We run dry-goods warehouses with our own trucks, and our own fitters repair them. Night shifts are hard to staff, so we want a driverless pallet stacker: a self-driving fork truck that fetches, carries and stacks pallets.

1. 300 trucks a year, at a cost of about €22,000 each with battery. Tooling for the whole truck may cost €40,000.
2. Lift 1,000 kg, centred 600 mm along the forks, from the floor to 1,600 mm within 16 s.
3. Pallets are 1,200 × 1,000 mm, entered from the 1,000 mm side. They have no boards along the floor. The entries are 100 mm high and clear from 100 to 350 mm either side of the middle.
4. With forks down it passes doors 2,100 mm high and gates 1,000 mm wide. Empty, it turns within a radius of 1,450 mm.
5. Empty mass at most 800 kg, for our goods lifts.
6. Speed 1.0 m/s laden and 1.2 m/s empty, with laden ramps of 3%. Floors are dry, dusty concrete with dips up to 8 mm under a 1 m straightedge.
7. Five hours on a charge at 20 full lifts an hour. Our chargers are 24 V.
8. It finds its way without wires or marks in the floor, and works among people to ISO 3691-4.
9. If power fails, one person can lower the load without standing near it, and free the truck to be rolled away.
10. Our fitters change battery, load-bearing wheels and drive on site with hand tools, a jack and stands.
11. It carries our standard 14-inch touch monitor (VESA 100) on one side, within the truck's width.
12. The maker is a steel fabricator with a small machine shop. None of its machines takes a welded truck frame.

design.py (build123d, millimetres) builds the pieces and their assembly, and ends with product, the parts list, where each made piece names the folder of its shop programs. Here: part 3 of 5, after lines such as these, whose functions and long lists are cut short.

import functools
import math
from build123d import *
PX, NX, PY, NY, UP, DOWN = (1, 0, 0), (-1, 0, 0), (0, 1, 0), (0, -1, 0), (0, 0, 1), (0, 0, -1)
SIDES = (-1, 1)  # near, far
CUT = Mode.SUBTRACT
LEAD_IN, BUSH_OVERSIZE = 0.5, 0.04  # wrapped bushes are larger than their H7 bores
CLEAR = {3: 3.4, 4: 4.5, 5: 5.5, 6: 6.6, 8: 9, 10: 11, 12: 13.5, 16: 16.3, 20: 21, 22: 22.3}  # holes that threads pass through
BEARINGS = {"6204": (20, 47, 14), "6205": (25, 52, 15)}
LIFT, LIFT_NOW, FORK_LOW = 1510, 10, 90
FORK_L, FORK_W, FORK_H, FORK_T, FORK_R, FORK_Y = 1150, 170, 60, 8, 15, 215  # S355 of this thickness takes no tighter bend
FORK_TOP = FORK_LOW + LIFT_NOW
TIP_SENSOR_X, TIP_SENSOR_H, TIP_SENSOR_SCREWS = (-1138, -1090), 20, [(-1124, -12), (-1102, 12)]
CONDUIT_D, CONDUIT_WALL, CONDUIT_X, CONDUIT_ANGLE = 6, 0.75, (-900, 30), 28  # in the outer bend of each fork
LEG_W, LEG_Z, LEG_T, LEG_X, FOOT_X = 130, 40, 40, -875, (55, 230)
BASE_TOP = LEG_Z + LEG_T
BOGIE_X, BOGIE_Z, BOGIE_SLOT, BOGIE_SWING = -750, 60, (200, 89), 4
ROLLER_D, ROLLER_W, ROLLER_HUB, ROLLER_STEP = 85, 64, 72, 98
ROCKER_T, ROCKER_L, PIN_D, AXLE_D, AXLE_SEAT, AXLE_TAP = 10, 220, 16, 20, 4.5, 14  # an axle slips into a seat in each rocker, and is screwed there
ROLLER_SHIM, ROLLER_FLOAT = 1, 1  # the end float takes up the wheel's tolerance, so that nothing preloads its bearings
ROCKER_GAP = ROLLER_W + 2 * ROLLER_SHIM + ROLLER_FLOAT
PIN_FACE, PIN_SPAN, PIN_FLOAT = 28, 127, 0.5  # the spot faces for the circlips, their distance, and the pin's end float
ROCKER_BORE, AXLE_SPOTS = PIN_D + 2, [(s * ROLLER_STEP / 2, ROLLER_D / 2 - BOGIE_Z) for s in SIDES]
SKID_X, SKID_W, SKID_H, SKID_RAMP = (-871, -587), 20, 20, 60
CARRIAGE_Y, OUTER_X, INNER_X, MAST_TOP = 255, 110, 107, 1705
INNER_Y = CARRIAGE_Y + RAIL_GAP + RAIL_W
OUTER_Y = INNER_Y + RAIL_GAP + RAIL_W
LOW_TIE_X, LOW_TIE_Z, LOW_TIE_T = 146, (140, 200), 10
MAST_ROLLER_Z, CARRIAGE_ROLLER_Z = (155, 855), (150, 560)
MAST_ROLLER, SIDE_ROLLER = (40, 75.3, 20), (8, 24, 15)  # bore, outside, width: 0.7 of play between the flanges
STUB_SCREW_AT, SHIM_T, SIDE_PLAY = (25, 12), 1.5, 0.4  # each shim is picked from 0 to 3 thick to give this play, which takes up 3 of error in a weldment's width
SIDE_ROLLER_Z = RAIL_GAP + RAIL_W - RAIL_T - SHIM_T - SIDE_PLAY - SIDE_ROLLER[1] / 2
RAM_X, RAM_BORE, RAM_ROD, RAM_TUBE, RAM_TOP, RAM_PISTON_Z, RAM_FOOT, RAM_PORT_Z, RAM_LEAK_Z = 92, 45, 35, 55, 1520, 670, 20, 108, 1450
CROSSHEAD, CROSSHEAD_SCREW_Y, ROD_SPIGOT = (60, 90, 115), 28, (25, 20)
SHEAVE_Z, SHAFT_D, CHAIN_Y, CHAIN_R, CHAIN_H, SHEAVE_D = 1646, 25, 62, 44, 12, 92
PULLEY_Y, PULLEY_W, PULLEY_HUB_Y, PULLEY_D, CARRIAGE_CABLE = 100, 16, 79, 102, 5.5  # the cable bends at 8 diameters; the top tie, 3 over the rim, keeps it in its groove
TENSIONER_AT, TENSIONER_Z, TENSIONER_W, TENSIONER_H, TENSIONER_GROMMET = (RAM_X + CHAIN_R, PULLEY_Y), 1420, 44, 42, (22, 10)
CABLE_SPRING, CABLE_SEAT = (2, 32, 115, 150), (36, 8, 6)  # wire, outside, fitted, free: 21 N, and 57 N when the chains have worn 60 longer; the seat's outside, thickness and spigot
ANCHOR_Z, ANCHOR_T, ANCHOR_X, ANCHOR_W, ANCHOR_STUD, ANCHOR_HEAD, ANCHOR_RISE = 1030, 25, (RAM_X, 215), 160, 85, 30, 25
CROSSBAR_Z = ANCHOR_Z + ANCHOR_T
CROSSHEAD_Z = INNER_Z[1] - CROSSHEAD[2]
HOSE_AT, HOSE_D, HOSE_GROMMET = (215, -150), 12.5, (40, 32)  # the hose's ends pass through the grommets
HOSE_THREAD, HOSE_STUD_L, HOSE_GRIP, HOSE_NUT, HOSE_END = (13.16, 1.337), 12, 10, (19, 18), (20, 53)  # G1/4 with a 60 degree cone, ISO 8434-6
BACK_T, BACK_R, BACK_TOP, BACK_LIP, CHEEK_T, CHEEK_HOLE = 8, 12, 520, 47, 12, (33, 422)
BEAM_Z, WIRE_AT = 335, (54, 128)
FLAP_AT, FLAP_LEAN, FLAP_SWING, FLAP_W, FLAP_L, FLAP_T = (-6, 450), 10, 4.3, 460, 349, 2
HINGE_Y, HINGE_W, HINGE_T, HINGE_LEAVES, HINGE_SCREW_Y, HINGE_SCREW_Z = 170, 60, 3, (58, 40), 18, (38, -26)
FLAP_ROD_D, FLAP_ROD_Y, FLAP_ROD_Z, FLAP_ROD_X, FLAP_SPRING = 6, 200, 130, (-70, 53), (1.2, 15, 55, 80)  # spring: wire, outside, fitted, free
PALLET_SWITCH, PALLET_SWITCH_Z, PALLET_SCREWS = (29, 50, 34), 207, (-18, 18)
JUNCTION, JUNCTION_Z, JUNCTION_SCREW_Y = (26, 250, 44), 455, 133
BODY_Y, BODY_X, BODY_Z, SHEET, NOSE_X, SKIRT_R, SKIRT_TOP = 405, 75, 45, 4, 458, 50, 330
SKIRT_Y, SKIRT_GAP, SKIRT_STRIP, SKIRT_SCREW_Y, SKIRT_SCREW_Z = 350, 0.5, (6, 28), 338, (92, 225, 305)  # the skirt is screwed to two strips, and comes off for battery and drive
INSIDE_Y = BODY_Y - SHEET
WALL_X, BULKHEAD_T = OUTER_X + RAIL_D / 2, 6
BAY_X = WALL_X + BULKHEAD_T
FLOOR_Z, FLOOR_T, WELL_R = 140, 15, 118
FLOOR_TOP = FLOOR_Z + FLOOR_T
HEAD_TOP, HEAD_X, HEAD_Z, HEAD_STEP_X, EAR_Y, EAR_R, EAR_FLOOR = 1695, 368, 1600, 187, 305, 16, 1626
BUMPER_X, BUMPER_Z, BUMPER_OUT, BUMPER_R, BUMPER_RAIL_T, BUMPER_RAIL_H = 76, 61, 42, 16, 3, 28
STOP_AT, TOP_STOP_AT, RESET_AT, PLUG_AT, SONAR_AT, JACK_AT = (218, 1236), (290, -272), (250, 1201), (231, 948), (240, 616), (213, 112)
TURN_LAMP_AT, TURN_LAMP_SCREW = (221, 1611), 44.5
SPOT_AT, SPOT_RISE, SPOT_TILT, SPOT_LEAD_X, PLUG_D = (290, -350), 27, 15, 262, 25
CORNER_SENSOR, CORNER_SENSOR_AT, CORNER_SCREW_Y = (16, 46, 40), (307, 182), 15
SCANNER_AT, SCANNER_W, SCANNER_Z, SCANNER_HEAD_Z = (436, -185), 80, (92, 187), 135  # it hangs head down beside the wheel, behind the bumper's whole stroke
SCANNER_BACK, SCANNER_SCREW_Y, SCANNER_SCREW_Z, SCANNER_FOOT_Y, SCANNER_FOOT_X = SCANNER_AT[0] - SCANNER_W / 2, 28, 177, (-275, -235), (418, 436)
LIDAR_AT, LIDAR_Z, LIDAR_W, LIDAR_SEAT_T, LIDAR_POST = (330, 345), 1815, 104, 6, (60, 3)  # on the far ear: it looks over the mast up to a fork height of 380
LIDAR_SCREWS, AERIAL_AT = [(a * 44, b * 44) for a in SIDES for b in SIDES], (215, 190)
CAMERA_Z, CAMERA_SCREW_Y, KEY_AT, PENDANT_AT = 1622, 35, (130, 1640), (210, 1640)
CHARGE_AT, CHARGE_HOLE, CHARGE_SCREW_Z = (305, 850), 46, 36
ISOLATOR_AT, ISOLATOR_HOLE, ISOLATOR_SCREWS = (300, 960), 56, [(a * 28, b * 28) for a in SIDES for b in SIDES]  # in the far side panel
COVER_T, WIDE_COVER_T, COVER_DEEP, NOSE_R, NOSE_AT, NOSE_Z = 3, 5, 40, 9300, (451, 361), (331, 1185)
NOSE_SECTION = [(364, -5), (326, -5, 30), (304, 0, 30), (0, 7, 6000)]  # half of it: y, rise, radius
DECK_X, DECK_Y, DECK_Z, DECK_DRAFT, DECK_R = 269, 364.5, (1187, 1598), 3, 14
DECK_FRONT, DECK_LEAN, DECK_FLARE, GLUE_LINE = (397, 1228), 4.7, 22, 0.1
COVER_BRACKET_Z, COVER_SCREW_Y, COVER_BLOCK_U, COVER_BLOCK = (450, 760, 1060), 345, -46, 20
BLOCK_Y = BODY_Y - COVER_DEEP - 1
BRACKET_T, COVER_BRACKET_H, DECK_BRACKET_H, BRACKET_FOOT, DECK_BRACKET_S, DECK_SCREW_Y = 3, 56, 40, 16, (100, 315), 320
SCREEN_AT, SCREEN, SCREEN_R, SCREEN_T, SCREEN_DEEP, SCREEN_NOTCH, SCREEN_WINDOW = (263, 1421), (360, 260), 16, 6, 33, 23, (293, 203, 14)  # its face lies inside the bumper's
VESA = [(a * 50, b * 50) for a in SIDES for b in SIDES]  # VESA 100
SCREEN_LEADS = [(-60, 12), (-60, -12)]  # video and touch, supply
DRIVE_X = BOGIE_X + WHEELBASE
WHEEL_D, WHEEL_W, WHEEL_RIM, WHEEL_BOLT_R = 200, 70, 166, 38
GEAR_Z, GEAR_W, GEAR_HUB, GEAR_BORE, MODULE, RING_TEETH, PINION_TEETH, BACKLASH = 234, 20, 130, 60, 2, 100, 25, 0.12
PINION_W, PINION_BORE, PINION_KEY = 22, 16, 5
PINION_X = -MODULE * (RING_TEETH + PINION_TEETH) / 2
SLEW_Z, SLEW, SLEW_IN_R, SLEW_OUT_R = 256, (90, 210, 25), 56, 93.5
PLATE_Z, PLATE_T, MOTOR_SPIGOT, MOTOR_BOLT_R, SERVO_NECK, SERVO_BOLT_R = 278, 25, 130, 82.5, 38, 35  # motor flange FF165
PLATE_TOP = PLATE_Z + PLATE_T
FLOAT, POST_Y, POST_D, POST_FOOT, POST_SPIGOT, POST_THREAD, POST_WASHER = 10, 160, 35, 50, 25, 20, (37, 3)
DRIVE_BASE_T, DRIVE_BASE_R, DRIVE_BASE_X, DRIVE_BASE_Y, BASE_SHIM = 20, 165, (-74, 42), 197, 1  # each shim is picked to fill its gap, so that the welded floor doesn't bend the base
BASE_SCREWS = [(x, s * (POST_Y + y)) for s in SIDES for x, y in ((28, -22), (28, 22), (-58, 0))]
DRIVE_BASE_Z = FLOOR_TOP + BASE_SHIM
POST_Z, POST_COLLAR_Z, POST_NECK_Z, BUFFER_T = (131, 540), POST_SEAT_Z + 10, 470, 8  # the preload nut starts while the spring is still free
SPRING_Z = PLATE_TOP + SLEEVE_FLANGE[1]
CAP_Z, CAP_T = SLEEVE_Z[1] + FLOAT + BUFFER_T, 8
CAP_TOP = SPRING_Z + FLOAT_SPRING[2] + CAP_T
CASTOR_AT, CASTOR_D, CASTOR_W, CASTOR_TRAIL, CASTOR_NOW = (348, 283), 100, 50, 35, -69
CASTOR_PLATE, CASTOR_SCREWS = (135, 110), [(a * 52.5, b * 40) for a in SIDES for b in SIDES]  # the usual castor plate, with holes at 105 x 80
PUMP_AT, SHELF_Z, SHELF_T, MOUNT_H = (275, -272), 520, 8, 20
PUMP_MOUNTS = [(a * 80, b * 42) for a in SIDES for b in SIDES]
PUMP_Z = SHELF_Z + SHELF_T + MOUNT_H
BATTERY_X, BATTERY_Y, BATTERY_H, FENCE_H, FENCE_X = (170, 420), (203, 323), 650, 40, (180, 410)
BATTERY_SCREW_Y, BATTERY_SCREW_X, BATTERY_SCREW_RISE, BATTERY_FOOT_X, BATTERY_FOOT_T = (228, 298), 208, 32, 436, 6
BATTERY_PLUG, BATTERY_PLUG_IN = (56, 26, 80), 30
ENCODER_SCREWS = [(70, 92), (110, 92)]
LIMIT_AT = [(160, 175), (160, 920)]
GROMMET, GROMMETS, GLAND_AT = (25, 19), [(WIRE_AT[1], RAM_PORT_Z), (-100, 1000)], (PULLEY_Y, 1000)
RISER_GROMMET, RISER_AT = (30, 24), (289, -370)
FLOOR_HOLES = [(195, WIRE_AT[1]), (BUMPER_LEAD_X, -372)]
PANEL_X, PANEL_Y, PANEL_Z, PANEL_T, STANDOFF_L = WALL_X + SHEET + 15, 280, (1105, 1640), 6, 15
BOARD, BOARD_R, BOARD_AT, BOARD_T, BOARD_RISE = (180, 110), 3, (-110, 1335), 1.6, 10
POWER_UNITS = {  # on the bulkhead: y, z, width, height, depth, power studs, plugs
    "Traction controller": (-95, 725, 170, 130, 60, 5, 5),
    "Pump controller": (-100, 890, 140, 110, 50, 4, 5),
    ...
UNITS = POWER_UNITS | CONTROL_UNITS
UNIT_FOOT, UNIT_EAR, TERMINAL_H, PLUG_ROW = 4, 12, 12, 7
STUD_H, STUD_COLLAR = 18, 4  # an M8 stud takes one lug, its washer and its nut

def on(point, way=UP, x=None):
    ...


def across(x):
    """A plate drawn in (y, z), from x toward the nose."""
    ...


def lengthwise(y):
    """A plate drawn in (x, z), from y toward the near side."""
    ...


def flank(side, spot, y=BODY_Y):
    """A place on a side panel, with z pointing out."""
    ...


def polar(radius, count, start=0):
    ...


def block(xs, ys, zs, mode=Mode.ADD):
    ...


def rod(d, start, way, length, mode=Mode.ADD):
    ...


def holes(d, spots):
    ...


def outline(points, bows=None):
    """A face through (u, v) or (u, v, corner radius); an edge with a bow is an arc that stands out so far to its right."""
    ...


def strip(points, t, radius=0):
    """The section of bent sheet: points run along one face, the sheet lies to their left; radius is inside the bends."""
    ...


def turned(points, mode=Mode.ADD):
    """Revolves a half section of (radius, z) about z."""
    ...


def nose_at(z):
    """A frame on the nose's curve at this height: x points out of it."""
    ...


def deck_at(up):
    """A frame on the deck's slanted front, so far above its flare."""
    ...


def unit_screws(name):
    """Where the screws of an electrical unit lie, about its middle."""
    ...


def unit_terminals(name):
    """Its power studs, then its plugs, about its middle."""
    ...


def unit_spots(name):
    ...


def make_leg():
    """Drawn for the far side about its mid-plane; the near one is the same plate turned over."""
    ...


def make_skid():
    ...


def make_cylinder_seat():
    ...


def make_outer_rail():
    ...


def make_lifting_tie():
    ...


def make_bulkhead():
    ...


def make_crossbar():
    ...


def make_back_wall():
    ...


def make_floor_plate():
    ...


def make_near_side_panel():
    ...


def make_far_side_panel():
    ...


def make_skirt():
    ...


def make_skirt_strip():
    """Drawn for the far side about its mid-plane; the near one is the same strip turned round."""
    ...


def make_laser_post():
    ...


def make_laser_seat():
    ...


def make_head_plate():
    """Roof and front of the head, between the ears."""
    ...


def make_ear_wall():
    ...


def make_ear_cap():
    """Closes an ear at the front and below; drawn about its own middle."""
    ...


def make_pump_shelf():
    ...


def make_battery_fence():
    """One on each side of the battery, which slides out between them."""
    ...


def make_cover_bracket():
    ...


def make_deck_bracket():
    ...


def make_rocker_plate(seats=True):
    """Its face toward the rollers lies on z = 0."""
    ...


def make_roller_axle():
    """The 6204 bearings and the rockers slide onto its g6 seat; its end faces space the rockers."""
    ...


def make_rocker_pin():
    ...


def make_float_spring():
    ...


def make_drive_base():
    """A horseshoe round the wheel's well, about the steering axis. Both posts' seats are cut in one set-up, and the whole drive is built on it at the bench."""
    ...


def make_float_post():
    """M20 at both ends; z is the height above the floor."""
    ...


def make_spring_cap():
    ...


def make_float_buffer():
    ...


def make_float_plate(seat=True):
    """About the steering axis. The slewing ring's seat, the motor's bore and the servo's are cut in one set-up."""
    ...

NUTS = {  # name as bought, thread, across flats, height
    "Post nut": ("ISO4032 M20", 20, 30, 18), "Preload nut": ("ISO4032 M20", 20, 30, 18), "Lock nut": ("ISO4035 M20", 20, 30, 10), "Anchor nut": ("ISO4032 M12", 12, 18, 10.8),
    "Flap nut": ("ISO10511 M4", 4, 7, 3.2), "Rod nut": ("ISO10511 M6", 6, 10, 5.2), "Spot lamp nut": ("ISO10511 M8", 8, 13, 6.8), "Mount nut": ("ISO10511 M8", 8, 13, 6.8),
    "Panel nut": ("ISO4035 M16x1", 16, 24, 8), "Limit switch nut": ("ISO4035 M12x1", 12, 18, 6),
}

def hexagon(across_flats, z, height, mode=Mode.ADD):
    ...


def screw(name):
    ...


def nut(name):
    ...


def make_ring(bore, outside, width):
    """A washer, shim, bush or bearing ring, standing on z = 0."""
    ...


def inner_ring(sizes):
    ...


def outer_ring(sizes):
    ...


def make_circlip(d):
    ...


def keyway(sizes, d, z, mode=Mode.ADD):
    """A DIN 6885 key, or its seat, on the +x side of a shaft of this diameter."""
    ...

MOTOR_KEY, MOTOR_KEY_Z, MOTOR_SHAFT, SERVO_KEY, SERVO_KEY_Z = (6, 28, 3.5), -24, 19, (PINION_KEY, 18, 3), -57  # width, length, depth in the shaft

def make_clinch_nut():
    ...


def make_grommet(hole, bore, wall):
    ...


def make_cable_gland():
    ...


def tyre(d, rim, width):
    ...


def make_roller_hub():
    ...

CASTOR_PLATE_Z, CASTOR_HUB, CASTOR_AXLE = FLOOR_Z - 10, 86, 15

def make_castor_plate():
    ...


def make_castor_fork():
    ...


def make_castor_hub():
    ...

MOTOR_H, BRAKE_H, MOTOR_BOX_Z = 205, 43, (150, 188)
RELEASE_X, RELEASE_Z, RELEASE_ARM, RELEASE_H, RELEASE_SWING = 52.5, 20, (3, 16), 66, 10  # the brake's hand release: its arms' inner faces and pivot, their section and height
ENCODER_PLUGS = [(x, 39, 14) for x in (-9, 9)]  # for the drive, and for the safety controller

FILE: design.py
def make_brake_body():
    with BuildPart() as brake:
        turned([(15.5, 7.3), (51, 7.3), (51, 13), (48, 13), (48, 13.5), (51.5, 13.5), (51.5, BRAKE_H - 1), (50.5, BRAKE_H), (15.5, BRAKE_H)])
        for spot in polar(45, 3, 90):  # spacer sleeves and screw heads
            rod(9, (*spot, 0), UP, BRAKE_H + 5)
        rod(10, (0, 50, 30), PY, TERMINAL_H)
        reach, rise, swing = RELEASE_ARM[1] / 2 + 2, 18, math.radians(RELEASE_SWING)
        for s in SIDES:  # the hand release's pivots, and the pins that end its swing
            rod(8, (s * 48, 0, RELEASE_Z), (s, 0, 0), 9)
            for y in (reach, -reach / math.cos(swing) - rise * math.tan(swing)):
                rod(4, (s * 48, y, RELEASE_Z + rise), (s, 0, 0), 9)
    return brake.part


def make_brake_lever():
    """The hand release, a stirrup over the encoder, about its pivot: pulled, it lifts the armature; let go, the brake's springs take it back."""
    (t, w), x = RELEASE_ARM, RELEASE_X
    with BuildPart() as lever:
        extrude(Plane.XZ * strip([(-x, -w / 2), (-x, RELEASE_H), (x, RELEASE_H), (x, -w / 2)], t, 6), amount=w / 2, both=True)
        rod(8.1, (-x - t, 0, 0), PX, 2 * (x + t), CUT)
        turned([(0, RELEASE_H), (4, RELEASE_H), (4, RELEASE_H + 30), (10, RELEASE_H + 30, 3), (10, RELEASE_H + 55, 8), (0, RELEASE_H + 55)])
    return lever.part


def make_brake_disc():
    with BuildPart() as disc:
        turned([(7, 0.1), (39, 0.1), (39, 7.2), (15, 7.2), (15, 20), (7, 20)])
    return disc.part


def make_traction_encoder():
    with BuildPart() as encoder:
        turned([(7.1, 0), (29, 0), (29, 24), (27, 26), (0, 26), (0, 17), (7.1, 17)])
        for spot in ENCODER_PLUGS:
            rod(12, spot, NY, TERMINAL_H + 4)
    return encoder.part


SERVO_FLANGE, REDUCER_H, SERVO_H, SERVO_NECK_L = 8, 85, 130, PLATE_TOP - SLEW_Z - 5
SERVO_STUDS, SERVO_PLUGS = [(x, 39, 95 + STUD_H) for x in (-13, 0, 13)], [(0, y, SERVO_H + TERMINAL_H) for y in (14, -14)]  # the plugs: for the drive, and for the safety controller


def make_steering_reducer():
    with BuildPart() as reducer:
        with BuildSketch():
            RectangleRounded(60, 60, 6)
            holes(CLEAR[5], polar(SERVO_BOLT_R, 4, 45))
        extrude(amount=SERVO_FLANGE)
        rod(58, (0, 0, 0), UP, REDUCER_H)
        rod(SERVO_NECK - 0.04, (0, 0, 0), DOWN, SERVO_NECK_L)
        rod(22.1, (0, 0, -SERVO_NECK_L), UP, SERVO_NECK_L + 10, CUT)
        rod(44.2, (0, 0, 9.9), UP, 20.2, CUT)
    return reducer.part


def make_steering_shaft():
    shoulder, end = SLEW_Z - PLATE_TOP, GEAR_Z + 1 - PLATE_TOP
    with BuildPart() as shaft:
        turned([(0, end), (PINION_BORE / 2 - 0.5, end), (PINION_BORE / 2 - 0.01, end + 0.5), (PINION_BORE / 2 - 0.01, shoulder), (11, shoulder), (11, 10), (22, 10), (22, 30), (0, 30)])  # with its planet carrier
        keyway(SERVO_KEY, PINION_BORE, SERVO_KEY_Z, CUT)
        rod(5, (0, 0, end), UP, 13, CUT)
    return shaft.part


def make_steering_servo():
    with BuildPart() as servo:
        with BuildSketch():
            Rectangle(60, 60)
            holes(18, polar(SERVO_BOLT_R + 3, 4, 45))
            Circle(36, mode=Mode.INTERSECT)
        extrude(amount=SERVO_H - 28)
        rod(56, (0, 0, 0), UP, SERVO_H)  # absolute encoder
        block((-20, 20), (28, 48), (60, 95))  # terminal block
        for d, spots, height in ((6, SERVO_STUDS, STUD_H), (14, SERVO_PLUGS, TERMINAL_H)):
            for spot in spots:
                rod(d, spot, DOWN, height)
    return servo.part


# ---------------------------------------------------------------- hydraulics as bought

RAM_PISTON, RAM_PORT_Y, RAM_LEAK_Y = 40, -48, -42


def hose_stud(start, way):
    rod(HOSE_THREAD[0], start, way, HOSE_STUD_L)


def make_hose_end():
    """A swivel nut and its crimped ferrule; the stud enters at z = 0."""
    (flats, nut_h), (d, length) = HOSE_NUT, HOSE_END
    with BuildPart() as end:
        hexagon(flats, 0, nut_h)
        turned([(0, nut_h), (6, nut_h), (6, nut_h + 6), (d / 2 - 1, nut_h + 6), (d / 2, nut_h + 7), (d / 2, length), (0, length)])
        rod(HOSE_THREAD[0], (0, 0, 0), UP, HOSE_GRIP, CUT)
        rod(4, (0, 0, 0), UP, length, CUT)
    return end.part


def make_cylinder_barrel():
    """About its axis; z is the height above the floor."""
    r, low = RAM_TUBE / 2, RAM_PISTON_Z - LIFT_NOW / 2
    high = low + RAM_PISTON + LIFT / 2
    with BuildPart() as barrel:
        turned([(0, BASE_TOP - 20), (RAM_FOOT / 2 - 1, BASE_TOP - 20), (RAM_FOOT / 2, BASE_TOP - 19), (RAM_FOOT / 2, BASE_TOP), (r + 2, BASE_TOP), (r + 2, BASE_TOP + 45), (r, BASE_TOP + 48), (r, high + 8), (32, high + 12), (32, RAM_TOP - 3), (29, RAM_TOP),
                (RAM_ROD / 2 + 0.05, RAM_TOP), (RAM_ROD / 2 + 0.05, high), (RAM_BORE / 2, high), (RAM_BORE / 2, low), (RAM_BORE / 2 - 2, low), (RAM_BORE / 2 - 2, RAM_PORT_Z - 8), (0, RAM_PORT_Z - 8)])
        rod(24, (0, 4 - r, RAM_PORT_Z), NY, 4 - r - RAM_PORT_Y)  # burst valve
        hose_stud((0, RAM_PORT_Y, RAM_PORT_Z), NY)
        rod(6, (0, 0, RAM_PORT_Z), NY, HOSE_STUD_L - RAM_PORT_Y, CUT)
        rod(14, (0, 3 - r, RAM_LEAK_Z), NY, 3 - r - RAM_LEAK_Y)
    return barrel.part


def make_cylinder_rod():
    piston, r, spigot, top = RAM_BORE / 2 - 0.05, RAM_ROD / 2, ROD_SPIGOT[0] / 2 - 0.025, CROSSHEAD_Z + ROD_SPIGOT[1]
    with BuildPart() as piece:
        turned([(0, RAM_PISTON_Z), (piston, RAM_PISTON_Z), (piston, RAM_PISTON_Z + RAM_PISTON), (r, RAM_PISTON_Z + RAM_PISTON), (r, CROSSHEAD_Z), (spigot, CROSSHEAD_Z), (spigot, top - 1), (spigot - 1, top), (0, top)])
    return piece.part


def make_chain_anchor():
    top = ANCHOR_RISE + ANCHOR_HEAD
    with BuildPart() as anchor:
        rod(12, (0, 0, ANCHOR_RISE), DOWN, ANCHOR_STUD - 15)
        extrude(Plane.XZ * outline([(-9, ANCHOR_RISE), (9, ANCHOR_RISE), (9, top, 6), (-9, top, 6)]), amount=10, both=True)
        for s in SIDES:  # the chain's leaves enter here
            block((-9, 9), (s * 2, s * 6.2), (top - 16, top), CUT)
        rod(5, (0, -12, top - 8), PY, 24)
    return anchor.part


PUMP_FLANGE, MANIFOLD_H, PUMP_MOTOR_H, PUMP_PORT_Z, PUMP_PORT_Y, PUMP_PORT_X, VALVE_X = 10, 140, 330, 45, 65, (-30, 25), 110
VALVE_Z = (PUMP_PORT_Z, PUMP_PORT_Z + 42)  # the proportional lowering valve, and the holding valve in series with it
HAND_VALVE_AT, HAND_VALVE_L, HAND_VALVE_TRAVEL = (55, 15, 122), 45, 5  # without power, it lets the cylinder's line into the tank through an orifice, past the other two
PACK_SCREWS, PACK_FLANGE, FILLER_AT = [(a * 47, b * 47) for a in SIDES for b in SIDES], 6, (126, -27)


def pack_flange(z):
    with BuildSketch(Plane.XY.offset(z)) as flange:
        RectangleRounded(110, 110, 8)
        holes(CLEAR[5], PACK_SCREWS)
    extrude(flange.sketch, amount=PACK_FLANGE)


def make_pump_manifold():
    with BuildPart() as manifold:
        with BuildSketch():
            RectangleRounded(190, 120, 10)
            holes(CLEAR[8], PUMP_MOUNTS)
        extrude(amount=PUMP_FLANGE)
        block((-55, 55), (-55, 55), (PUMP_FLANGE, MANIFOLD_H))
        for z in VALVE_Z:
            rod(36, (55, 0, z), PX, VALVE_X - 55)
        rod(20, (-55, 0, PUMP_PORT_Z), NX, 25)  # relief valve
        x, y, z = HAND_VALVE_AT
        rod(22, HAND_VALVE_AT, PX, HAND_VALVE_L)
        rod(6.1, (x + HAND_VALVE_L, y, z), NX, 20, CUT)
        rod(10.1, (x + HAND_VALVE_L - 20, y, z), NX, 4 + HAND_VALVE_TRAVEL, CUT)
        rod(16, (55, FILLER_AT[1], PUMP_PORT_Z), PX, FILLER_AT[0] - 55)  # filler neck and breather cap
        rod(17, (*FILLER_AT, PUMP_PORT_Z - 10), UP, 40)
        rod(28, (*FILLER_AT, PUMP_PORT_Z + 30), UP, 15)
        for x, d in zip(PUMP_PORT_X, (22, 14)):
            rod(d, (x, 55, PUMP_PORT_Z), PY, PUMP_PORT_Y - 55)
        hose_stud((PUMP_PORT_X[0], PUMP_PORT_Y, PUMP_PORT_Z), PY)
        for spot in PACK_SCREWS:
            rod(5, (*spot, 0), UP, 14, CUT)
            rod(5, (*spot, MANIFOLD_H), DOWN, 14, CUT)
    return manifold.part


def make_lowering_knob():
    """Pulled, it lifts the hand valve's poppet, which a spring shuts again; z = 0 is the valve's mouth."""
    seat = -24 - HAND_VALVE_TRAVEL
    with BuildPart() as knob:
        turned([(0, seat), (5, seat), (5, seat + 4), (3, seat + 4), (3, 12), (13, 12, 2), (13, 24, 4), (0, 24)])
    return knob.part


def make_pump_motor():
    with BuildPart() as motor:
        turned([(0, MANIFOLD_H), (54, MANIFOLD_H), (54, MANIFOLD_H + 8), (57, MANIFOLD_H + 8), (57, PUMP_MOTOR_H, 10), (0, PUMP_MOTOR_H)])
        pack_flange(MANIFOLD_H)
        for y in (-20, 20):
            rod(8, (25, y, PUMP_MOTOR_H), UP, STUD_H)
    return motor.part


def make_oil_tank():
    with BuildPart() as tank:
        turned([(0, 0), (0, -330), (58, -330, 15), (58, 0)])
        pack_flange(-PACK_FLANGE)
        turned([(0, -3), (0, -327), (55, -327, 12), (55, -3)], CUT)
    return tank.part


def make_rubber_mount():
    with BuildPart() as mount:
        rod(30, (0, 0, 0), UP, MOUNT_H)
        rod(8, (0, 0, 0), DOWN, 20)
        rod(8, (0, 0, MOUNT_H), DOWN, 7, CUT)
    return mount.part


# ---------------------------------------------------------------- electrics and sensors, as bought

BATTERY_TERMINALS = [(340, 228), (340, 298), (275, 263)]  # plus, minus, management

def make_battery():
    front, (a, b) = BATTERY_X[1], BATTERY_Y
    with BuildPart() as battery:
        block(BATTERY_X, BATTERY_Y, (0, BATTERY_H))
        fillet(battery.edges().filter_by(Axis.Z), 5)
        block((front, BATTERY_FOOT_X + 12), (a + 10, b - 10), (0, BATTERY_FOOT_T))
        for spot, d in zip(BATTERY_TERMINALS, (16, 16, 14)):
            rod(d, (*spot, BATTERY_H), UP, TERMINAL_H)
        for y in BATTERY_SCREW_Y:
            rod(6, (BATTERY_SCREW_X, y, BATTERY_H), DOWN, 12, CUT)
            rod(CLEAR[8], (BATTERY_FOOT_X, y, 0), UP, BATTERY_FOOT_T, CUT)
        for z in (100, BATTERY_H - 70):  # sunk handles: pulled by the lower one, it slides without tipping
            block((front - 40, front), (a + 12, b - 12), (z - 35, z + 35), CUT)
            rod(12, (front - 7, a + 12, z), PY, b - a - 24)
    return battery.part


def make_battery_plug():
    """z = 0 is its tip, in the socket."""
    w, h, length = BATTERY_PLUG
    with BuildPart() as plug:
        block((-w / 2, w / 2), (-h / 2, h / 2), (0, length))
        with BuildSketch(Plane.XY.offset(length - 12)):
            with Locations((0, h / 2 + 16)):  # the handle
                RectangleRounded(w + 10, 44, 10)
                RectangleRounded(w - 4, 30, 4, mode=CUT)
        extrude(amount=10)
    return plug.part


def make_unit(name):
    """A boxed unit on a foot plate, with its studs and keyed sockets on the front."""
    _, _, w, h, deep, studs, _ = UNITS[name]
    with BuildPart() as unit:
        with BuildSketch():
            RectangleRounded(w + 2 * UNIT_EAR, h, 4)
            holes(CLEAR[5 if name in POWER_UNITS else 4], unit_screws(name))
        extrude(amount=UNIT_FOOT)
        with BuildSketch():
            RectangleRounded(w, h - 2, 24 if name == "Contactor" else 6)
        extrude(amount=deep)
        chamfer(unit.edges().group_by(Axis.Z)[-1], 2)
        if name == "Navigation computer":  # cooling fins
            for v in range(-10, h // 2 - 5, 10):
                block((-w, w), (v, v + 5), (deep - 12, deep), CUT)
        if name == "Speaker":
            rod(56, (0, 14, deep), DOWN, 6, CUT)
        if name in ("Plus bar", "Minus bar"):  # the copper, on its insulating foot
            block((2 - w / 2, w / 2 - 2), (-10, 10), (deep, deep + STUD_COLLAR))
        for k, (u, v) in enumerate(unit_terminals(name)):
            if k < studs:
                rod(14, (u, v, deep - 2), UP, STUD_COLLAR + 2)
                rod(8, (u, v, deep), UP, STUD_H)
            elif name == "Battery socket":
                with Locations((u, v, deep)):
                    Box(BATTERY_PLUG[0], BATTERY_PLUG[1], 2 * BATTERY_PLUG_IN, mode=CUT)
            else:
                rod(12, (u, v, deep - 2), UP, TERMINAL_H + 2)
                block((u - 1.5, u + 1.5), (v, v + 7.5), (deep, deep + TERMINAL_H))
    return unit.part


STOP_HEAD, STOP_RISE, STOP_COLLAR, STOP_TRAVEL, STOP_NECK, STOP_DEEP = 45, 39, 11, 5, 13, 47  # a 22 mm button to IEC 60947-5-5


def make_stop_body():
    floor = STOP_COLLAR - 1 - STOP_TRAVEL
    with BuildPart() as body:
        turned([(0, -STOP_NECK), (11, -STOP_NECK), (11, 0), (14.75, 0), (14.75, STOP_COLLAR, 1.2), (9.1, STOP_COLLAR), (9.1, floor - 8), (0, floor - 8)])
    return body.part


def make_stop_head():
    with BuildPart() as head:
        turned([(0, STOP_COLLAR - 9), (9, STOP_COLLAR - 9), (9, STOP_RISE - 17), (STOP_HEAD / 2, STOP_RISE - 17, 1.5), (STOP_HEAD / 2, STOP_RISE - 3.5, 1.5), (19, STOP_RISE, 1), (16, STOP_RISE), (15.5, STOP_RISE - 0.5), (0, STOP_RISE - 0.5)])
    return head.part


def make_stop_contacts():
    with BuildPart() as contacts:
        block((-14.75, 14.75), (-14.75, 14.75), (-STOP_NECK - 6, -STOP_NECK))
        for s in SIDES:
            block((s * 0.2, s * 9.8), (-19, 19), (-STOP_DEEP, -STOP_NECK - 6))
    return contacts.part


NECK_L = 30  # of the M16 x 1 panel parts


def make_reset_button():
    with BuildPart() as button:
        turned([(0, -NECK_L), (8, -NECK_L), (8, 0), (9.5, 0), (9, 1.5), (5, 1.5), (5, -3), (0, -3)])
    return button.part


def make_sonar():
    with BuildPart() as sonar:
        with BuildSketch():
            SlotOverall(58, 30)
        extrude(amount=3)
        fillet(sonar.edges().group_by(Axis.Z)[-1], 2)
        with BuildSketch(Plane.XY.offset(3)):
            with Locations(*[(s * 14, 0) for s in SIDES]):  # a groove round the sender, and one round the receiver
                Circle(11.5)
                Circle(9.5, mode=CUT)
        extrude(amount=-0.8, mode=CUT)
        rod(16, (0, 0, 0), DOWN, NECK_L)
    return sonar.part


def make_key_switch():
    with BuildPart() as switch:
        turned([(0, -NECK_L), (8, -NECK_L), (8, 0), (11, 0), (10, 8), (0, 8)])
        block((-1, 1), (-4, 4), (2, 8), CUT)
    return switch.part


def make_pendant_socket():
    with BuildPart() as socket:
        turned([(0, -NECK_L), (8, -NECK_L), (8, 0), (10.5, 0), (10.5, 2), (8, 2), (8, 11), (6, 11), (6, 2), (0, 2)])
        block((-1, 1), (4.5, 6.5), (2, 11))
    return socket.part


def make_aerial():
    with BuildPart() as aerial:
        turned([(0, -NECK_L), (8, -NECK_L), (8, 0), (14, 0), (14, 8), (9, 14), (7, 45, 5), (0, 45)])
    return aerial.part


LIMIT_L, LIMIT_GAP = 55, 2  # set by the thread to half the sensing distance


def make_limit_switch():
    with BuildPart() as switch:
        rod(12, (0, 0, 0), UP, LIMIT_L)
    return switch.part


CHARGE_NOSE, CHARGE_DEEP, LID_T, LID_SWING = 12, 36, 3, 90
LID_AT = (0, CHARGE_HOLE / 2 + 4, CHARGE_NOSE + LID_T / 2)  # the lid's hinge, over the mouth


def make_charge_socket():
    _, v, w = LID_AT
    with BuildPart() as socket:
        with BuildSketch():
            RectangleRounded(58, 2 * CHARGE_SCREW_Z + 16, 8)
            holes(CLEAR[4], [(0, s * CHARGE_SCREW_Z) for s in SIDES])
        extrude(amount=3)
        rod(CHARGE_HOLE - 1, (0, 0, CHARGE_NOSE), DOWN, CHARGE_NOSE + CHARGE_DEEP)
        for s in SIDES:
            rod(12 + 2 * s, (s * 10, 0, CHARGE_NOSE), DOWN, 25, CUT)
            block((s * 10, s * 14), (v - 3.5, v + 3.5), (3, w + 3.5))
        rod(5, (0, 14, CHARGE_NOSE), DOWN, 15, CUT)  # the pilot contacts
        rod(3, (-14, v, w), PX, 28)
        block((-10, 10), (v - 8, v - LID_T / 2), (3, 8))  # the open lid's tails lie on this
    return socket.part


def make_charge_lid():
    """About its hinge; a spring in the knuckle shuts it."""
    r, v = CHARGE_HOLE / 2, LID_AT[1]
    with BuildPart() as lid:
        with BuildSketch(Plane.XY.offset(-LID_T / 2)):
            with Locations((0, -v)):
                Circle(r)
                Rectangle(19.6, 2 * v)
            with Locations(*[(s * 7.8, 4) for s in SIDES]):
                Rectangle(4, 8)
        extrude(amount=LID_T)
        rod(7, (-9.8, 0, 0), PX, 19.6)
        rod(3.1, (-9.8, 0, 0), PX, 19.6, CUT)
    return lid.part


ISOLATOR_FACE, ISOLATOR_DEEP, ISOLATOR_STUD_X, ISOLATOR_SWING = 4, 36, 14, 90


def make_isolator_body():
    with BuildPart() as body:
        with BuildSketch():
            RectangleRounded(70, 70, 7)
            holes(CLEAR[4], ISOLATOR_SCREWS)
        extrude(amount=ISOLATOR_FACE)
        rod(ISOLATOR_HOLE - 1, (0, 0, 0), DOWN, ISOLATOR_DEEP)
        for s in SIDES:
            rod(14, (s * ISOLATOR_STUD_X, 0, -ISOLATOR_DEEP), DOWN, STUD_COLLAR)
            rod(8, (s * ISOLATOR_STUD_X, 0, -ISOLATOR_DEEP), DOWN, STUD_H)
        for spot in ((27, -5), (-5, 27)):  # on and off
            rod(4, (*spot, ISOLATOR_FACE), UP, 6)
        rod(10.1, (0, 0, ISOLATOR_FACE), DOWN, 10, CUT)
        rod(16.1, (0, 0, ISOLATOR_FACE - 10), DOWN, 4.2, CUT)
    return body.part


def make_isolator_handle():
    """Drawn on; a quarter turn takes it over its detent to off, where a padlock goes through it."""
    low, top = ISOLATOR_FACE + 0.1, ISOLATOR_FACE + 26
    with BuildPart() as handle:
        turned([(0, low - 14.2), (8, low - 14.2), (8, low - 10.2), (5, low - 10.2), (5, low), (23, low), (23, low + 6, 2), (0, low + 6)])
        block((0, 30), (-3, 3), (low, low + 4))
        extrude(Plane.XZ * outline([(-22, low), (22, low), (22, top, 6), (-22, top, 6)]), amount=6, both=True)
        rod(7, (11, -6, top - 10), PY, 12, CUT)
    return handle.part


def make_turn_lamp_base():
    with BuildPart() as base:
        with BuildSketch():
            RectangleRounded(47, 100, 9)
            holes(CLEAR[3], [(0, s * TURN_LAMP_SCREW) for s in SIDES])
        extrude(amount=3)
        with BuildSketch():
            SlotOverall(69, 34, rotation=90)
        extrude(amount=9)
    return base.part


def make_turn_lamp_rim():
    with BuildPart() as rim:
        with BuildSketch(Plane.XY.offset(3)):
            SlotOverall(78, 43, rotation=90)
            SlotOverall(69, 34, rotation=90, mode=CUT)
        extrude(amount=8)
        fillet(rim.edges().group_by(Axis.Z)[-1], 1.5)
    return rim.part


def make_turn_lamp_lens():
    with BuildPart() as lens:
        with BuildSketch(Plane.XY.offset(9)):
            SlotOverall(59, 12, rotation=90)
        extrude(amount=3)
        fillet(lens.edges().group_by(Axis.Z)[-1], 2)
    return lens.part


def make_spot_lamp():
    """About its pivot; it shines along x."""
    with BuildPart() as lamp:
        extrude(Plane.XZ * outline([(-20, 9), (6, 4), (44, 0), (44, 42), (-2, 42), (-20, 24)]), amount=32, both=True)
        chamfer([e for e in lamp.edges() if abs(e.center().Y) > 31 and e.center().X < 43], 4)
        for y in range(-21, 22, 14):  # cooling fins
            block((-2, 44), (y - 2, y + 2), (40, 46))
        with Locations(on((42, 0, 18.5), PX)):
            Cylinder(28, 20, align=(Align.CENTER, Align.CENTER, Align.MIN))
        rod(46, (62, 0, 18.5), NX, 3, CUT)
        rod(16, (0, -25, 0), PY, 50)
        block((-8, 8), (-25, 25), (0, 10))
        block((8, 42), (-20, 20), (-5, 6))  # the foot's rib
        rod(9, (-18, 0, 15), NX, 14)
        with BuildSketch(Plane.YZ.offset(-18)):  # the nut of the cable's gland
            with Locations((0, 15)):
                RegularPolygon(6, 6, major_radius=False)
        extrude(amount=-7)
    return lamp.part


def make_spot_bracket():
    with BuildPart() as piece:
        block((-15, 15), (-28, 28), (0, 3))
        for s in SIDES:
            extrude(Plane.XZ.offset(-s * 25) * outline([(-15, 0), (15, 0), (7, SPOT_RISE + 2, 4), (-7, SPOT_RISE + 2, 4)]), amount=3, dir=(0, s, 0))
            rod(8, (0, s * 28, SPOT_RISE - 3), (0, s, 0), 4)  # a socket screw sets the tilt
            with BuildSketch(Plane.XZ.offset(-s * 32)) as key:
                with Locations((0, SPOT_RISE - 3)):
                    RegularPolygon(2, 6, major_radius=False)
            extrude(key.sketch, amount=2.5, dir=(0, -s, 0), mode=CUT)
        rod(8, (0, 0, 0), DOWN, 16)
    return piece.part


def make_lidar():
    r = LIDAR_W / 2
    with BuildPart() as lidar:
        with BuildSketch():
            RectangleRounded(LIDAR_W, LIDAR_W, 8)
            holes(CLEAR[5], LIDAR_SCREWS)
        extrude(amount=LIDAR_SEAT_T)
        turned([(0, -12), (7, -12), (7, 0), (r - 1, 0), (r - 1, 34, 4), (42, 34), (46, 64), (48, 64), (48, 72, 4), (0, 72)])
    return lidar.part


def make_camera():
    with BuildPart() as camera:
        extrude(Plane.YZ * outline([(-19, 0), (19, 0), (19, 38, 4), (-19, 16, 4)]), amount=50, both=True)
        for u in (-30, 0, 30):
            rod(14, (u, 0, 26), (0, -0.5, 0.87), 3)
        rod(10, (0, 0, 0), DOWN, 12)
        for s in SIDES:
            rod(4, (s * CAMERA_SCREW_Y, 0, 0), UP, 9, CUT)
    return camera.part


SCANNER_PLUGS = [(-14, y, SCANNER_Z[1] + TERMINAL_H) for y in (-15, 15)]  # supply and safety outputs, Ethernet


def make_scanner():
    """About its axis; z is the height above the floor."""
    (low, top), r = SCANNER_Z, SCANNER_W / 2
    with BuildPart() as scanner:
        with BuildSketch(Plane.XY.offset(SCANNER_HEAD_Z)):
            RectangleRounded(SCANNER_W, SCANNER_W, 6)
        extrude(amount=top - SCANNER_HEAD_Z)
        turned([(0, low), (r - 2, low, 3), (r - 2, low + 8), (r - 4, low + 8), (r - 9, SCANNER_HEAD_Z), (0, SCANNER_HEAD_Z)])  # cap and window
        for spot in SCANNER_PLUGS:
            rod(12, spot, DOWN, TERMINAL_H)
        for s in SIDES:
            rod(5, (-r, s * SCANNER_SCREW_Y, SCANNER_SCREW_Z), PX, 11, CUT)
    return scanner.part


def make_corner_sensor():
    deep, w, h = CORNER_SENSOR
    with BuildPart() as sensor:
        with BuildSketch():
            RectangleRounded(w, h, 2)
        extrude(amount=deep)
        rod(20, (0, 0, deep), DOWN, 1, CUT)
        for s in SIDES:
            rod(4, (s * CORNER_SCREW_Y, 0, 0), UP, 9, CUT)
    return sensor.part


def make_bumper():
    x, y = NOSE_X, BODY_Y
    with BuildPart() as bumper:
        with BuildLine() as path:
            FilletPolyline((BUMPER_X, -y), (x, -y), (x, y), (BUMPER_X, y), radius=SKIRT_R)
        with BuildSketch(Plane.YZ.offset(BUMPER_X)):
            with Locations((-y - BUMPER_RAIL_T, 0)):
                Rectangle(BUMPER_OUT - BUMPER_R - BUMPER_RAIL_T, BUMPER_RAIL_H, align=(Align.MAX, Align.CENTER))
            with Locations((BUMPER_R - BUMPER_OUT - y, 0)):
                Circle(BUMPER_R)
                Circle(BUMPER_R - 4, mode=CUT)  # the switching chamber
        sweep(path=path.wire())
    return bumper.part


def make_monitor():
    w, h, r = SCREEN_WINDOW
    with BuildPart() as monitor:
        block((-56, 56), (-56, 56), (0, 2))
        with BuildSketch(Plane.XY.offset(2)):
            RectangleRounded(w + 2, h - 4, r)
        extrude(amount=SCREEN_DEEP - COVER_T - 3)
        with BuildSketch(Plane.XY.offset(2)):
            RectangleRounded(w - 6, h - 6, r - 3)
        extrude(amount=SCREEN_DEEP - 3)
        for spot in SCREEN_LEADS:
            rod(12, (*spot, 2), DOWN, 14)
        for spot in VESA:
            rod(4, (*spot, 0), UP, 9, CUT)
    return monitor.part


def make_height_encoder():
    x, y = WIRE_AT
    with BuildPart() as encoder:
        block((x - 6, x + 66), (y - 24, y + 24), (0, 54))
        fillet(encoder.edges().filter_by(Axis.Y).group_by(Axis.Z)[-1].group_by(Axis.X)[-1], 14)
        block((x + 6, x + 66), (ENCODER_SCREWS[0][1] - 8, y), (0, 4))
        rod(10, (x, y, 54), UP, 10)
        for spot in ENCODER_SCREWS:
            rod(CLEAR[5], (*spot, 0), UP, 4, CUT)
    return encoder.part


def make_wire_end():
    with BuildPart() as end:
        rod(5, (0, 0, 0), UP, 8)
        hexagon(9, -12, 12)
    return end.part


JUNCTION_PLUGS, JUNCTION_GLAND_Z = [(s * y, -8) for s in SIDES for y in (114, 86)], 36


def make_junction_box():
    """z points away from the back plate."""
    deep, w, h = JUNCTION
    strand = RAM_X - CHAIN_R - BACK_T
    with BuildPart() as box:
        with BuildSketch():
            RectangleRounded(2 * JUNCTION_SCREW_Y + 12, h, 4)
            holes(CLEAR[4], [(s * JUNCTION_SCREW_Y, 0) for s in SIDES])
        extrude(amount=3)
        block((-w / 2, w / 2), (-h / 2, h / 2), (0, deep))
        block((PULLEY_Y - 7, PULLEY_Y + 7), (6, h / 2), (deep, strand + 6))
        rod(12, (PULLEY_Y, h / 2, strand), PY, JUNCTION_GLAND_Z - h / 2)
        for spot in JUNCTION_PLUGS:
            rod(10, (*spot, deep), UP, 10)
    return box.part


def make_pallet_switch():
    deep, w, h = PALLET_SWITCH
    with BuildPart() as switch:
        block((-w / 2, w / 2), (-h / 2, h / 2), (0, deep))
        with Locations(*[(u, 0, deep) for u in PALLET_SCREWS]):
            CounterBoreHole(CLEAR[4] / 2, 4, 5)
    return switch.part


def make_tip_sensor():
    with BuildPart() as sensor:
        block(TIP_SENSOR_X, (-18, 18), (-TIP_SENSOR_H, 0))
        for s in SIDES:
            rod(10, (TIP_SENSOR_X[0], s * 7, -TIP_SENSOR_H / 2), PX, 1, CUT)
        for spot in TIP_SENSOR_SCREWS:
            rod(CLEAR[4], (*spot, 0), DOWN, TIP_SENSOR_H, CUT)
    return sensor.part


def make_fixed_leaf():
    w, face = HINGE_W / 2, -FLAP_AT[0]
    with BuildPart() as leaf:
        block((face - HINGE_T, face), (-w, w), (6, HINGE_LEAVES[0]))
        for s in SIDES:
            block((face - HINGE_T, face), (s * w / 3, s * w), (0, 6))
            rod(10, (0, s * w / 3, 0), (0, s, 0), 2 * w / 3)
            rod(CLEAR[5], (face, s * HINGE_SCREW_Y, HINGE_SCREW_Z[0]), NX, HINGE_T, CUT)
        rod(5, (0, -w, 0), PY, HINGE_W)
    return leaf.part


def make_moving_leaf():
    w, knuckle = HINGE_W / 2, HINGE_W / 6 - 0.2
    with BuildPart() as leaf:
        block((-HINGE_T, 0), (-w, w), (-HINGE_LEAVES[1], -6))
        block((-HINGE_T, 0), (-knuckle, knuckle), (-6, 0))
        rod(10, (0, -knuckle, 0), PY, 2 * knuckle)
        rod(5.1, (0, -w, 0), PY, HINGE_W, CUT)
        for s in SIDES:
            rod(CLEAR[4], (0, s * HINGE_SCREW_Y, HINGE_SCREW_Z[1]), NX, HINGE_T, CUT)
    return leaf.part


# ---------------------------------------------------------------- assembly

if __name__ == "__main__":
    here = Location()
    over = lambda s: Rot(180 * (s < 0), 0, 0)  # the near copy is the far one turned over
    axis_y = lambda x, y, z, s=1: on((x, y, z), (0, s, 0), PX)
    face_x = lambda x, spot: on((x, *spot), PX, PY)
    behind = lambda t, spot=(0, 0): on((*spot, -t), DOWN)  # on the back of a panel this thick
    lift = lambda z, spot=(0, 0): Pos(*spot, z)

    bogies = [(BOGIE_X, s * FORK_Y, BOGIE_Z) for s in SIDES]
    roller_spots = [(x + e * ROLLER_STEP / 2, y, ROLLER_D / 2) for x, y, _ in bogies for e in SIDES]
    rollers = [axis_y(*spot) for spot in roller_spots]
    roller_seats = [place * lift(z) for place in rollers for z in (-ROLLER_W / 2, ROLLER_W / 2 - BEARINGS["6204"][2])]
    rockers = [flank(s, (x, z), s * y + ROCKER_GAP / 2) for x, y, z in bogies for s in SIDES]
    castors = [Pos(CASTOR_AT[0], s * CASTOR_AT[1]) for s in SIDES]
    castor_wheels = [place * Rot(0, 0, CASTOR_NOW) * axis_y(CASTOR_TRAIL, 0, CASTOR_D / 2) for place in castors]
    drive = Pos(DRIVE_X, 0)
    wheel, motor, servo = axis_y(DRIVE_X, 0, WHEEL_D / 2), drive * lift(PLATE_TOP), drive * lift(PLATE_TOP, (PINION_X, 0))
    pinion = servo * Rot(0, 0, 180)  # a gap between its teeth faces the ring
    posts = [drive * Pos(0, s * POST_Y) for s in SIDES]
    brake_lever = motor * lift(MOTOR_H + RELEASE_Z)
    shims = [axis_y(OUTER_X, s * INNER_Y, z, s) for s in SIDES for z in MAST_ROLLER_Z] + [axis_y(INNER_X, s * CARRIAGE_Y, z, s) for s in SIDES for z in CARRIAGE_ROLLER_Z]
    stubs = [place * lift(SHIM_T) for place in shims]
    side_rollers = [place * on((-SIDE_ROLLER[2] / 2, 0, SIDE_ROLLER_Z), PX) for place in stubs]
    sheaves = [axis_y(RAM_X, s * CHAIN_Y, SHEAVE_Z, s) for s in SIDES]
    sheave_w = BEARINGS["6205"][2]
    anchors = [Pos(RAM_X + e * CHAIN_R, s * CHAIN_Y, z + ANCHOR_T) for e, z in ((1, ANCHOR_Z), (-1, BEAM_Z)) for s in SIDES]
    forks = [Pos(0, s * FORK_Y, FORK_TOP) for s in SIDES]
    conduits = [place * Pos(0, s * (FORK_W / 2 - FORK_T - FORK_R + u), v - FORK_T - FORK_R) for place, s in zip(forks, SIDES) for u, v in polar(FORK_R - CONDUIT_D / 2, 1, CONDUIT_ANGLE)]
    hinge_line = Pos(FLAP_AT[0], 0, FLAP_AT[1])
    flap = hinge_line * Rot(0, FLAP_LEAN, 0)
    flap_rods = [on((0, s * FLAP_ROD_Y, FLAP_ROD_Z), PX) for s in SIDES]
    pallet_switches = [on((0, s * FLAP_ROD_Y, PALLET_SWITCH_Z), NX, PY) for s in SIDES]
    junction = face_x(BACK_T, (0, JUNCTION_Z))
    pump = Pos(*PUMP_AT, PUMP_Z)
    lowering_knob = pump * on(HAND_VALVE_AT, PX) * lift(HAND_VALVE_L)
    hose_ends = [place * lift(HOSE_STUD_L - HOSE_GRIP) for place in (axis_y(RAM_X, RAM_PORT_Y, RAM_PORT_Z, -1), pump * axis_y(PUMP_PORT_X[0], PUMP_PORT_Y, PUMP_PORT_Z))]
    tensioner = lift(TENSIONER_Z - CABLE_SPRING[2], TENSIONER_AT)
    units = {name: [face_x(BAY_X if name in POWER_UNITS else PANEL_X + PANEL_T, spot) for spot in unit_spots(name)] for name in UNITS}
    battery_plug = units["Battery socket"][0] * lift(UNITS["Battery socket"][4] - BATTERY_PLUG_IN, unit_terminals("Battery socket")[2])
    board = face_x(PANEL_X + PANEL_T + BOARD_RISE, BOARD_AT)
    limits = [face_x(LOW_TIE_X + LOW_TIE_T + LIMIT_GAP, spot) for spot in LIMIT_AT]
    stops = [flank(s, STOP_AT) for s in SIDES] + [Pos(*TOP_STOP_AT, HEAD_TOP)]
    resets, sonars, turn_lamps = ([flank(s, spot) for s in SIDES] for spot in (RESET_AT, SONAR_AT, TURN_LAMP_AT))
    key_switch, pendant, camera = (face_x(HEAD_X, spot) for spot in (KEY_AT, PENDANT_AT, (0, CAMERA_Z)))
    aerial, spot_foot, lidar = lift(HEAD_TOP, AERIAL_AT), lift(HEAD_TOP, SPOT_AT), lift(LIDAR_Z, LIDAR_AT)
    spot_lamp = spot_foot * lift(SPOT_RISE) * Rot(0, SPOT_TILT, 0)
    scanner, charge, isolator, screen = Pos(*SCANNER_AT), flank(1, CHARGE_AT), flank(1, ISOLATOR_AT), flank(-1, SCREEN_AT)
    corner_sensors = [face_x(NOSE_X, (s * CORNER_SENSOR_AT[0], CORNER_SENSOR_AT[1])) for s in SIDES]
    cover_points = [(nose_at(z), s) for s in SIDES for z in COVER_BRACKET_Z]
    deck_points = [(deck_at(up), s) for s in SIDES for up in DECK_BRACKET_S]
    blocks = [place * axis_y(COVER_BLOCK_U, s * BLOCK_Y, 0, -s) for place, s in cover_points]
    cover_seats = [place * on((NOSE_SECTION[0][1], s * COVER_SCREW_Y, 0), PX) for place, s in cover_points]
    deck_seats = [place * on((0, s * DECK_SCREW_Y, 0), PX) for place, s in deck_points]
    deck_side = lambda s: Pos(DECK_X, s * DECK_Y) * Rot(0, 0, -s * DECK_DRAFT) * flank(s, (-DECK_X, 0), GLUE_LINE)
    copies = lambda piece, places: [place * piece for place in places]

    assembly = Compound(children=[
        *copies(make_leg(), [lift(LEG_Z + LEG_T / 2) * over(s) for s in SIDES]),  # Leg
        *copies(make_skid(), [Pos(0, s * FORK_Y + e * (LEG_W - SKID_W) / 2, LEG_Z - SKID_H / 2) for s in SIDES for e in SIDES]),  # Skid
        lift(LEG_Z) * make_cylinder_seat(),  # Cylinder seat-1
        *copies(make_outer_rail(), [Pos(OUTER_X, s * OUTER_Y, BASE_TOP) * Rot(0, 0, 90 + 90 * s) for s in SIDES]),  # Outer rail
        *copies(make_lifting_tie(), [Pos((WALL_X + BODY_X + 5) / 2, s * (INSIDE_Y + OUTER_Y) / 2, HEAD_TOP - 6) for s in SIDES]),  # Lifting tie
        across(WALL_X) * make_bulkhead(),  # Bulkhead-1
        lift(CROSSBAR_Z) * make_crossbar(),  # Crossbar-1
        across(WALL_X) * make_back_wall(),  # Back wall-1
        lift(FLOOR_Z) * make_floor_plate(),  # Floor plate-1
        Pos(0, -BODY_Y) * make_near_side_panel(),  # Near side panel-1
        Pos(0, BODY_Y) * make_far_side_panel(),  # Far side panel-1
        *copies(make_skirt_strip(), [Pos(NOSE_X - SHEET - SKIRT_STRIP[0] / 2, 0) * Rot(0, 0, 90 - 90 * s) * across(0) for s in SIDES]),  # Skirt strip
        across(NOSE_X - SHEET) * make_skirt(),  # Skirt-1
        *copies(screw("Skirt screw"), [face_x(NOSE_X, (s * SKIRT_SCREW_Y, z)) for s in SIDES for z in SKIRT_SCREW_Z]),  # Skirt screw
        here * make_head_plate(),  # Head plate-1
        *copies(make_ear_wall(), [lengthwise(-EAR_Y), lengthwise(EAR_Y + SHEET)]),  # Ear wall
        *copies(make_ear_cap(), [Pos(0, s * (INSIDE_Y + EAR_Y + SHEET) / 2) for s in SIDES]),  # Ear cap
        lift(SHELF_Z) * make_pump_shelf(),  # Pump shelf-1
        *copies(make_battery_fence(), [lift(FLOOR_TOP) * lengthwise(y) for y in (BATTERY_Y[0] - 1, BATTERY_Y[1] + 1 + BRACKET_T)]),  # Battery fence
        lift(HEAD_TOP, LIDAR_AT) * make_laser_post(),  # Laser post-1
        lidar * lift(-LIDAR_SEAT_T) * make_laser_seat(),  # Laser seat-1
        *copies(make_cover_bracket(), [place * over(s) for place, s in cover_points]),  # Cover bracket
        *copies(make_deck_bracket(), [place * over(s) for place, s in deck_points]),  # Deck bracket
        *copies(make_clinch_nut(), [place * behind(WIDE_COVER_T + BRACKET_T) for place in cover_seats + deck_seats]),  # Clinch nut
        *copies(make_grommet(*GROMMET, BULKHEAD_T), [face_x(WALL_X, spot) for spot in GROMMETS]),  # Grommet
        *copies(make_grommet(*GROMMET, FLOOR_T), [lift(FLOOR_Z, spot) for spot in FLOOR_HOLES]),  # Floor grommet
        lift(SHELF_Z, RISER_AT) * make_grommet(*RISER_GROMMET, SHELF_T),  # Shelf grommet-1
        on((*LIDAR_AT, HEAD_TOP), DOWN) * make_grommet(*GROMMET, SHEET),  # Laser grommet-1
        face_x(WALL_X, (HOSE_AT[1], RAM_PORT_Z)) * make_grommet(*HOSE_GROMMET, BULKHEAD_T),  # Hose grommet-1
        lift(FLOOR_Z, HOSE_AT) * make_grommet(*HOSE_GROMMET, FLOOR_T),  # Floor hose grommet-1
        *copies(make_cable_gland(), [face_x(BAY_X, GLAND_AT), tensioner * behind(CABLE_SEAT[1])]),  # Cable gland
        *copies(make_rocker_plate(), rockers),  # Rocker plate
        *copies(make_ring(PIN_D, ROCKER_BORE + BUSH_OVERSIZE, ROCKER_T), rockers),  # Rocker bush
        *copies(make_roller_axle(), rollers),  # Roller axle
        *copies(screw("Axle screw"), [place * lift(ROCKER_T, spot) for place in rockers for spot in AXLE_SPOTS]),  # Axle screw
        *copies(make_roller_hub(), rollers),  # Load roller hub
        *copies(tyre(ROLLER_D, ROLLER_HUB, ROLLER_W), rollers),  # Load roller tyre
        *copies(inner_ring(BEARINGS["6204"]), roller_seats),  # Roller bearing inner ring
        *copies(outer_ring(BEARINGS["6204"]), roller_seats),  # Roller bearing outer ring
        *copies(make_ring(AXLE_D + 0.1, 28, ROLLER_SHIM), [place * lift(z) for place in rollers for z in (-ROLLER_W / 2 - ROLLER_SHIM, ROLLER_W / 2)]),  # Roller shim

        *copies(make_rocker_pin(), [axis_y(*spot) for spot in bogies]),  # Rocker pin
        *copies(make_circlip(PIN_D), [axis_y(*spot, s) * lift((PIN_SPAN + PIN_FLOAT) / 2 - 0.05) for spot in bogies for s in SIDES]),  # Pin circlip
        *copies(make_castor_plate(), castors),  # Castor plate
        *copies(make_castor_fork(), [place * Rot(0, 0, CASTOR_NOW) for place in castors]),  # Castor fork
        *copies(make_castor_hub(), castor_wheels),  # Castor hub
        *copies(tyre(CASTOR_D, CASTOR_HUB, CASTOR_W), castor_wheels),  # Castor tyre
        *copies(screw("Castor screw"), [place * behind(-CASTOR_PLATE_Z, spot) for place in castors for spot in CASTOR_SCREWS]),  # Castor screw
        drive * lift(DRIVE_BASE_Z) * make_drive_base(),  # Drive base-1
        *copies(make_ring(10.1, 16, BASE_SHIM), [drive * lift(FLOOR_TOP, spot) for spot in BASE_SCREWS]),  # Base shim
        *copies(screw("Base screw"), [drive * behind(-FLOOR_Z, spot) for spot in BASE_SCREWS]),  # Base screw
        *copies(make_float_post(), posts),  # Float post
        *copies(make_ring(CLEAR[20], *POST_WASHER), [place * lift(DRIVE_BASE_Z - POST_WASHER[1]) for place in posts]),  # Post washer
        *copies(nut("Post nut"), [place * lift(DRIVE_BASE_Z) * behind(POST_WASHER[1]) for place in posts]),  # Post nut
        *copies(make_float_buffer(), [place * lift(z) for z in (POST_COLLAR_Z, CAP_Z - BUFFER_T) for place in posts]),  # Float buffer
        *copies(make_float_spring(), [place * lift(SPRING_Z) for place in posts]),  # Float spring
        *copies(make_spring_cap(), posts),  # Spring cap
        *copies(nut("Preload nut"), [place * lift(CAP_TOP) for place in posts]),  # Preload nut
        *copies(nut("Lock nut"), [place * lift(CAP_TOP + NUTS["Preload nut"][3]) for place in posts]),  # Lock nut
        drive * lift(PLATE_Z) * make_float_plate(),  # Float plate-1
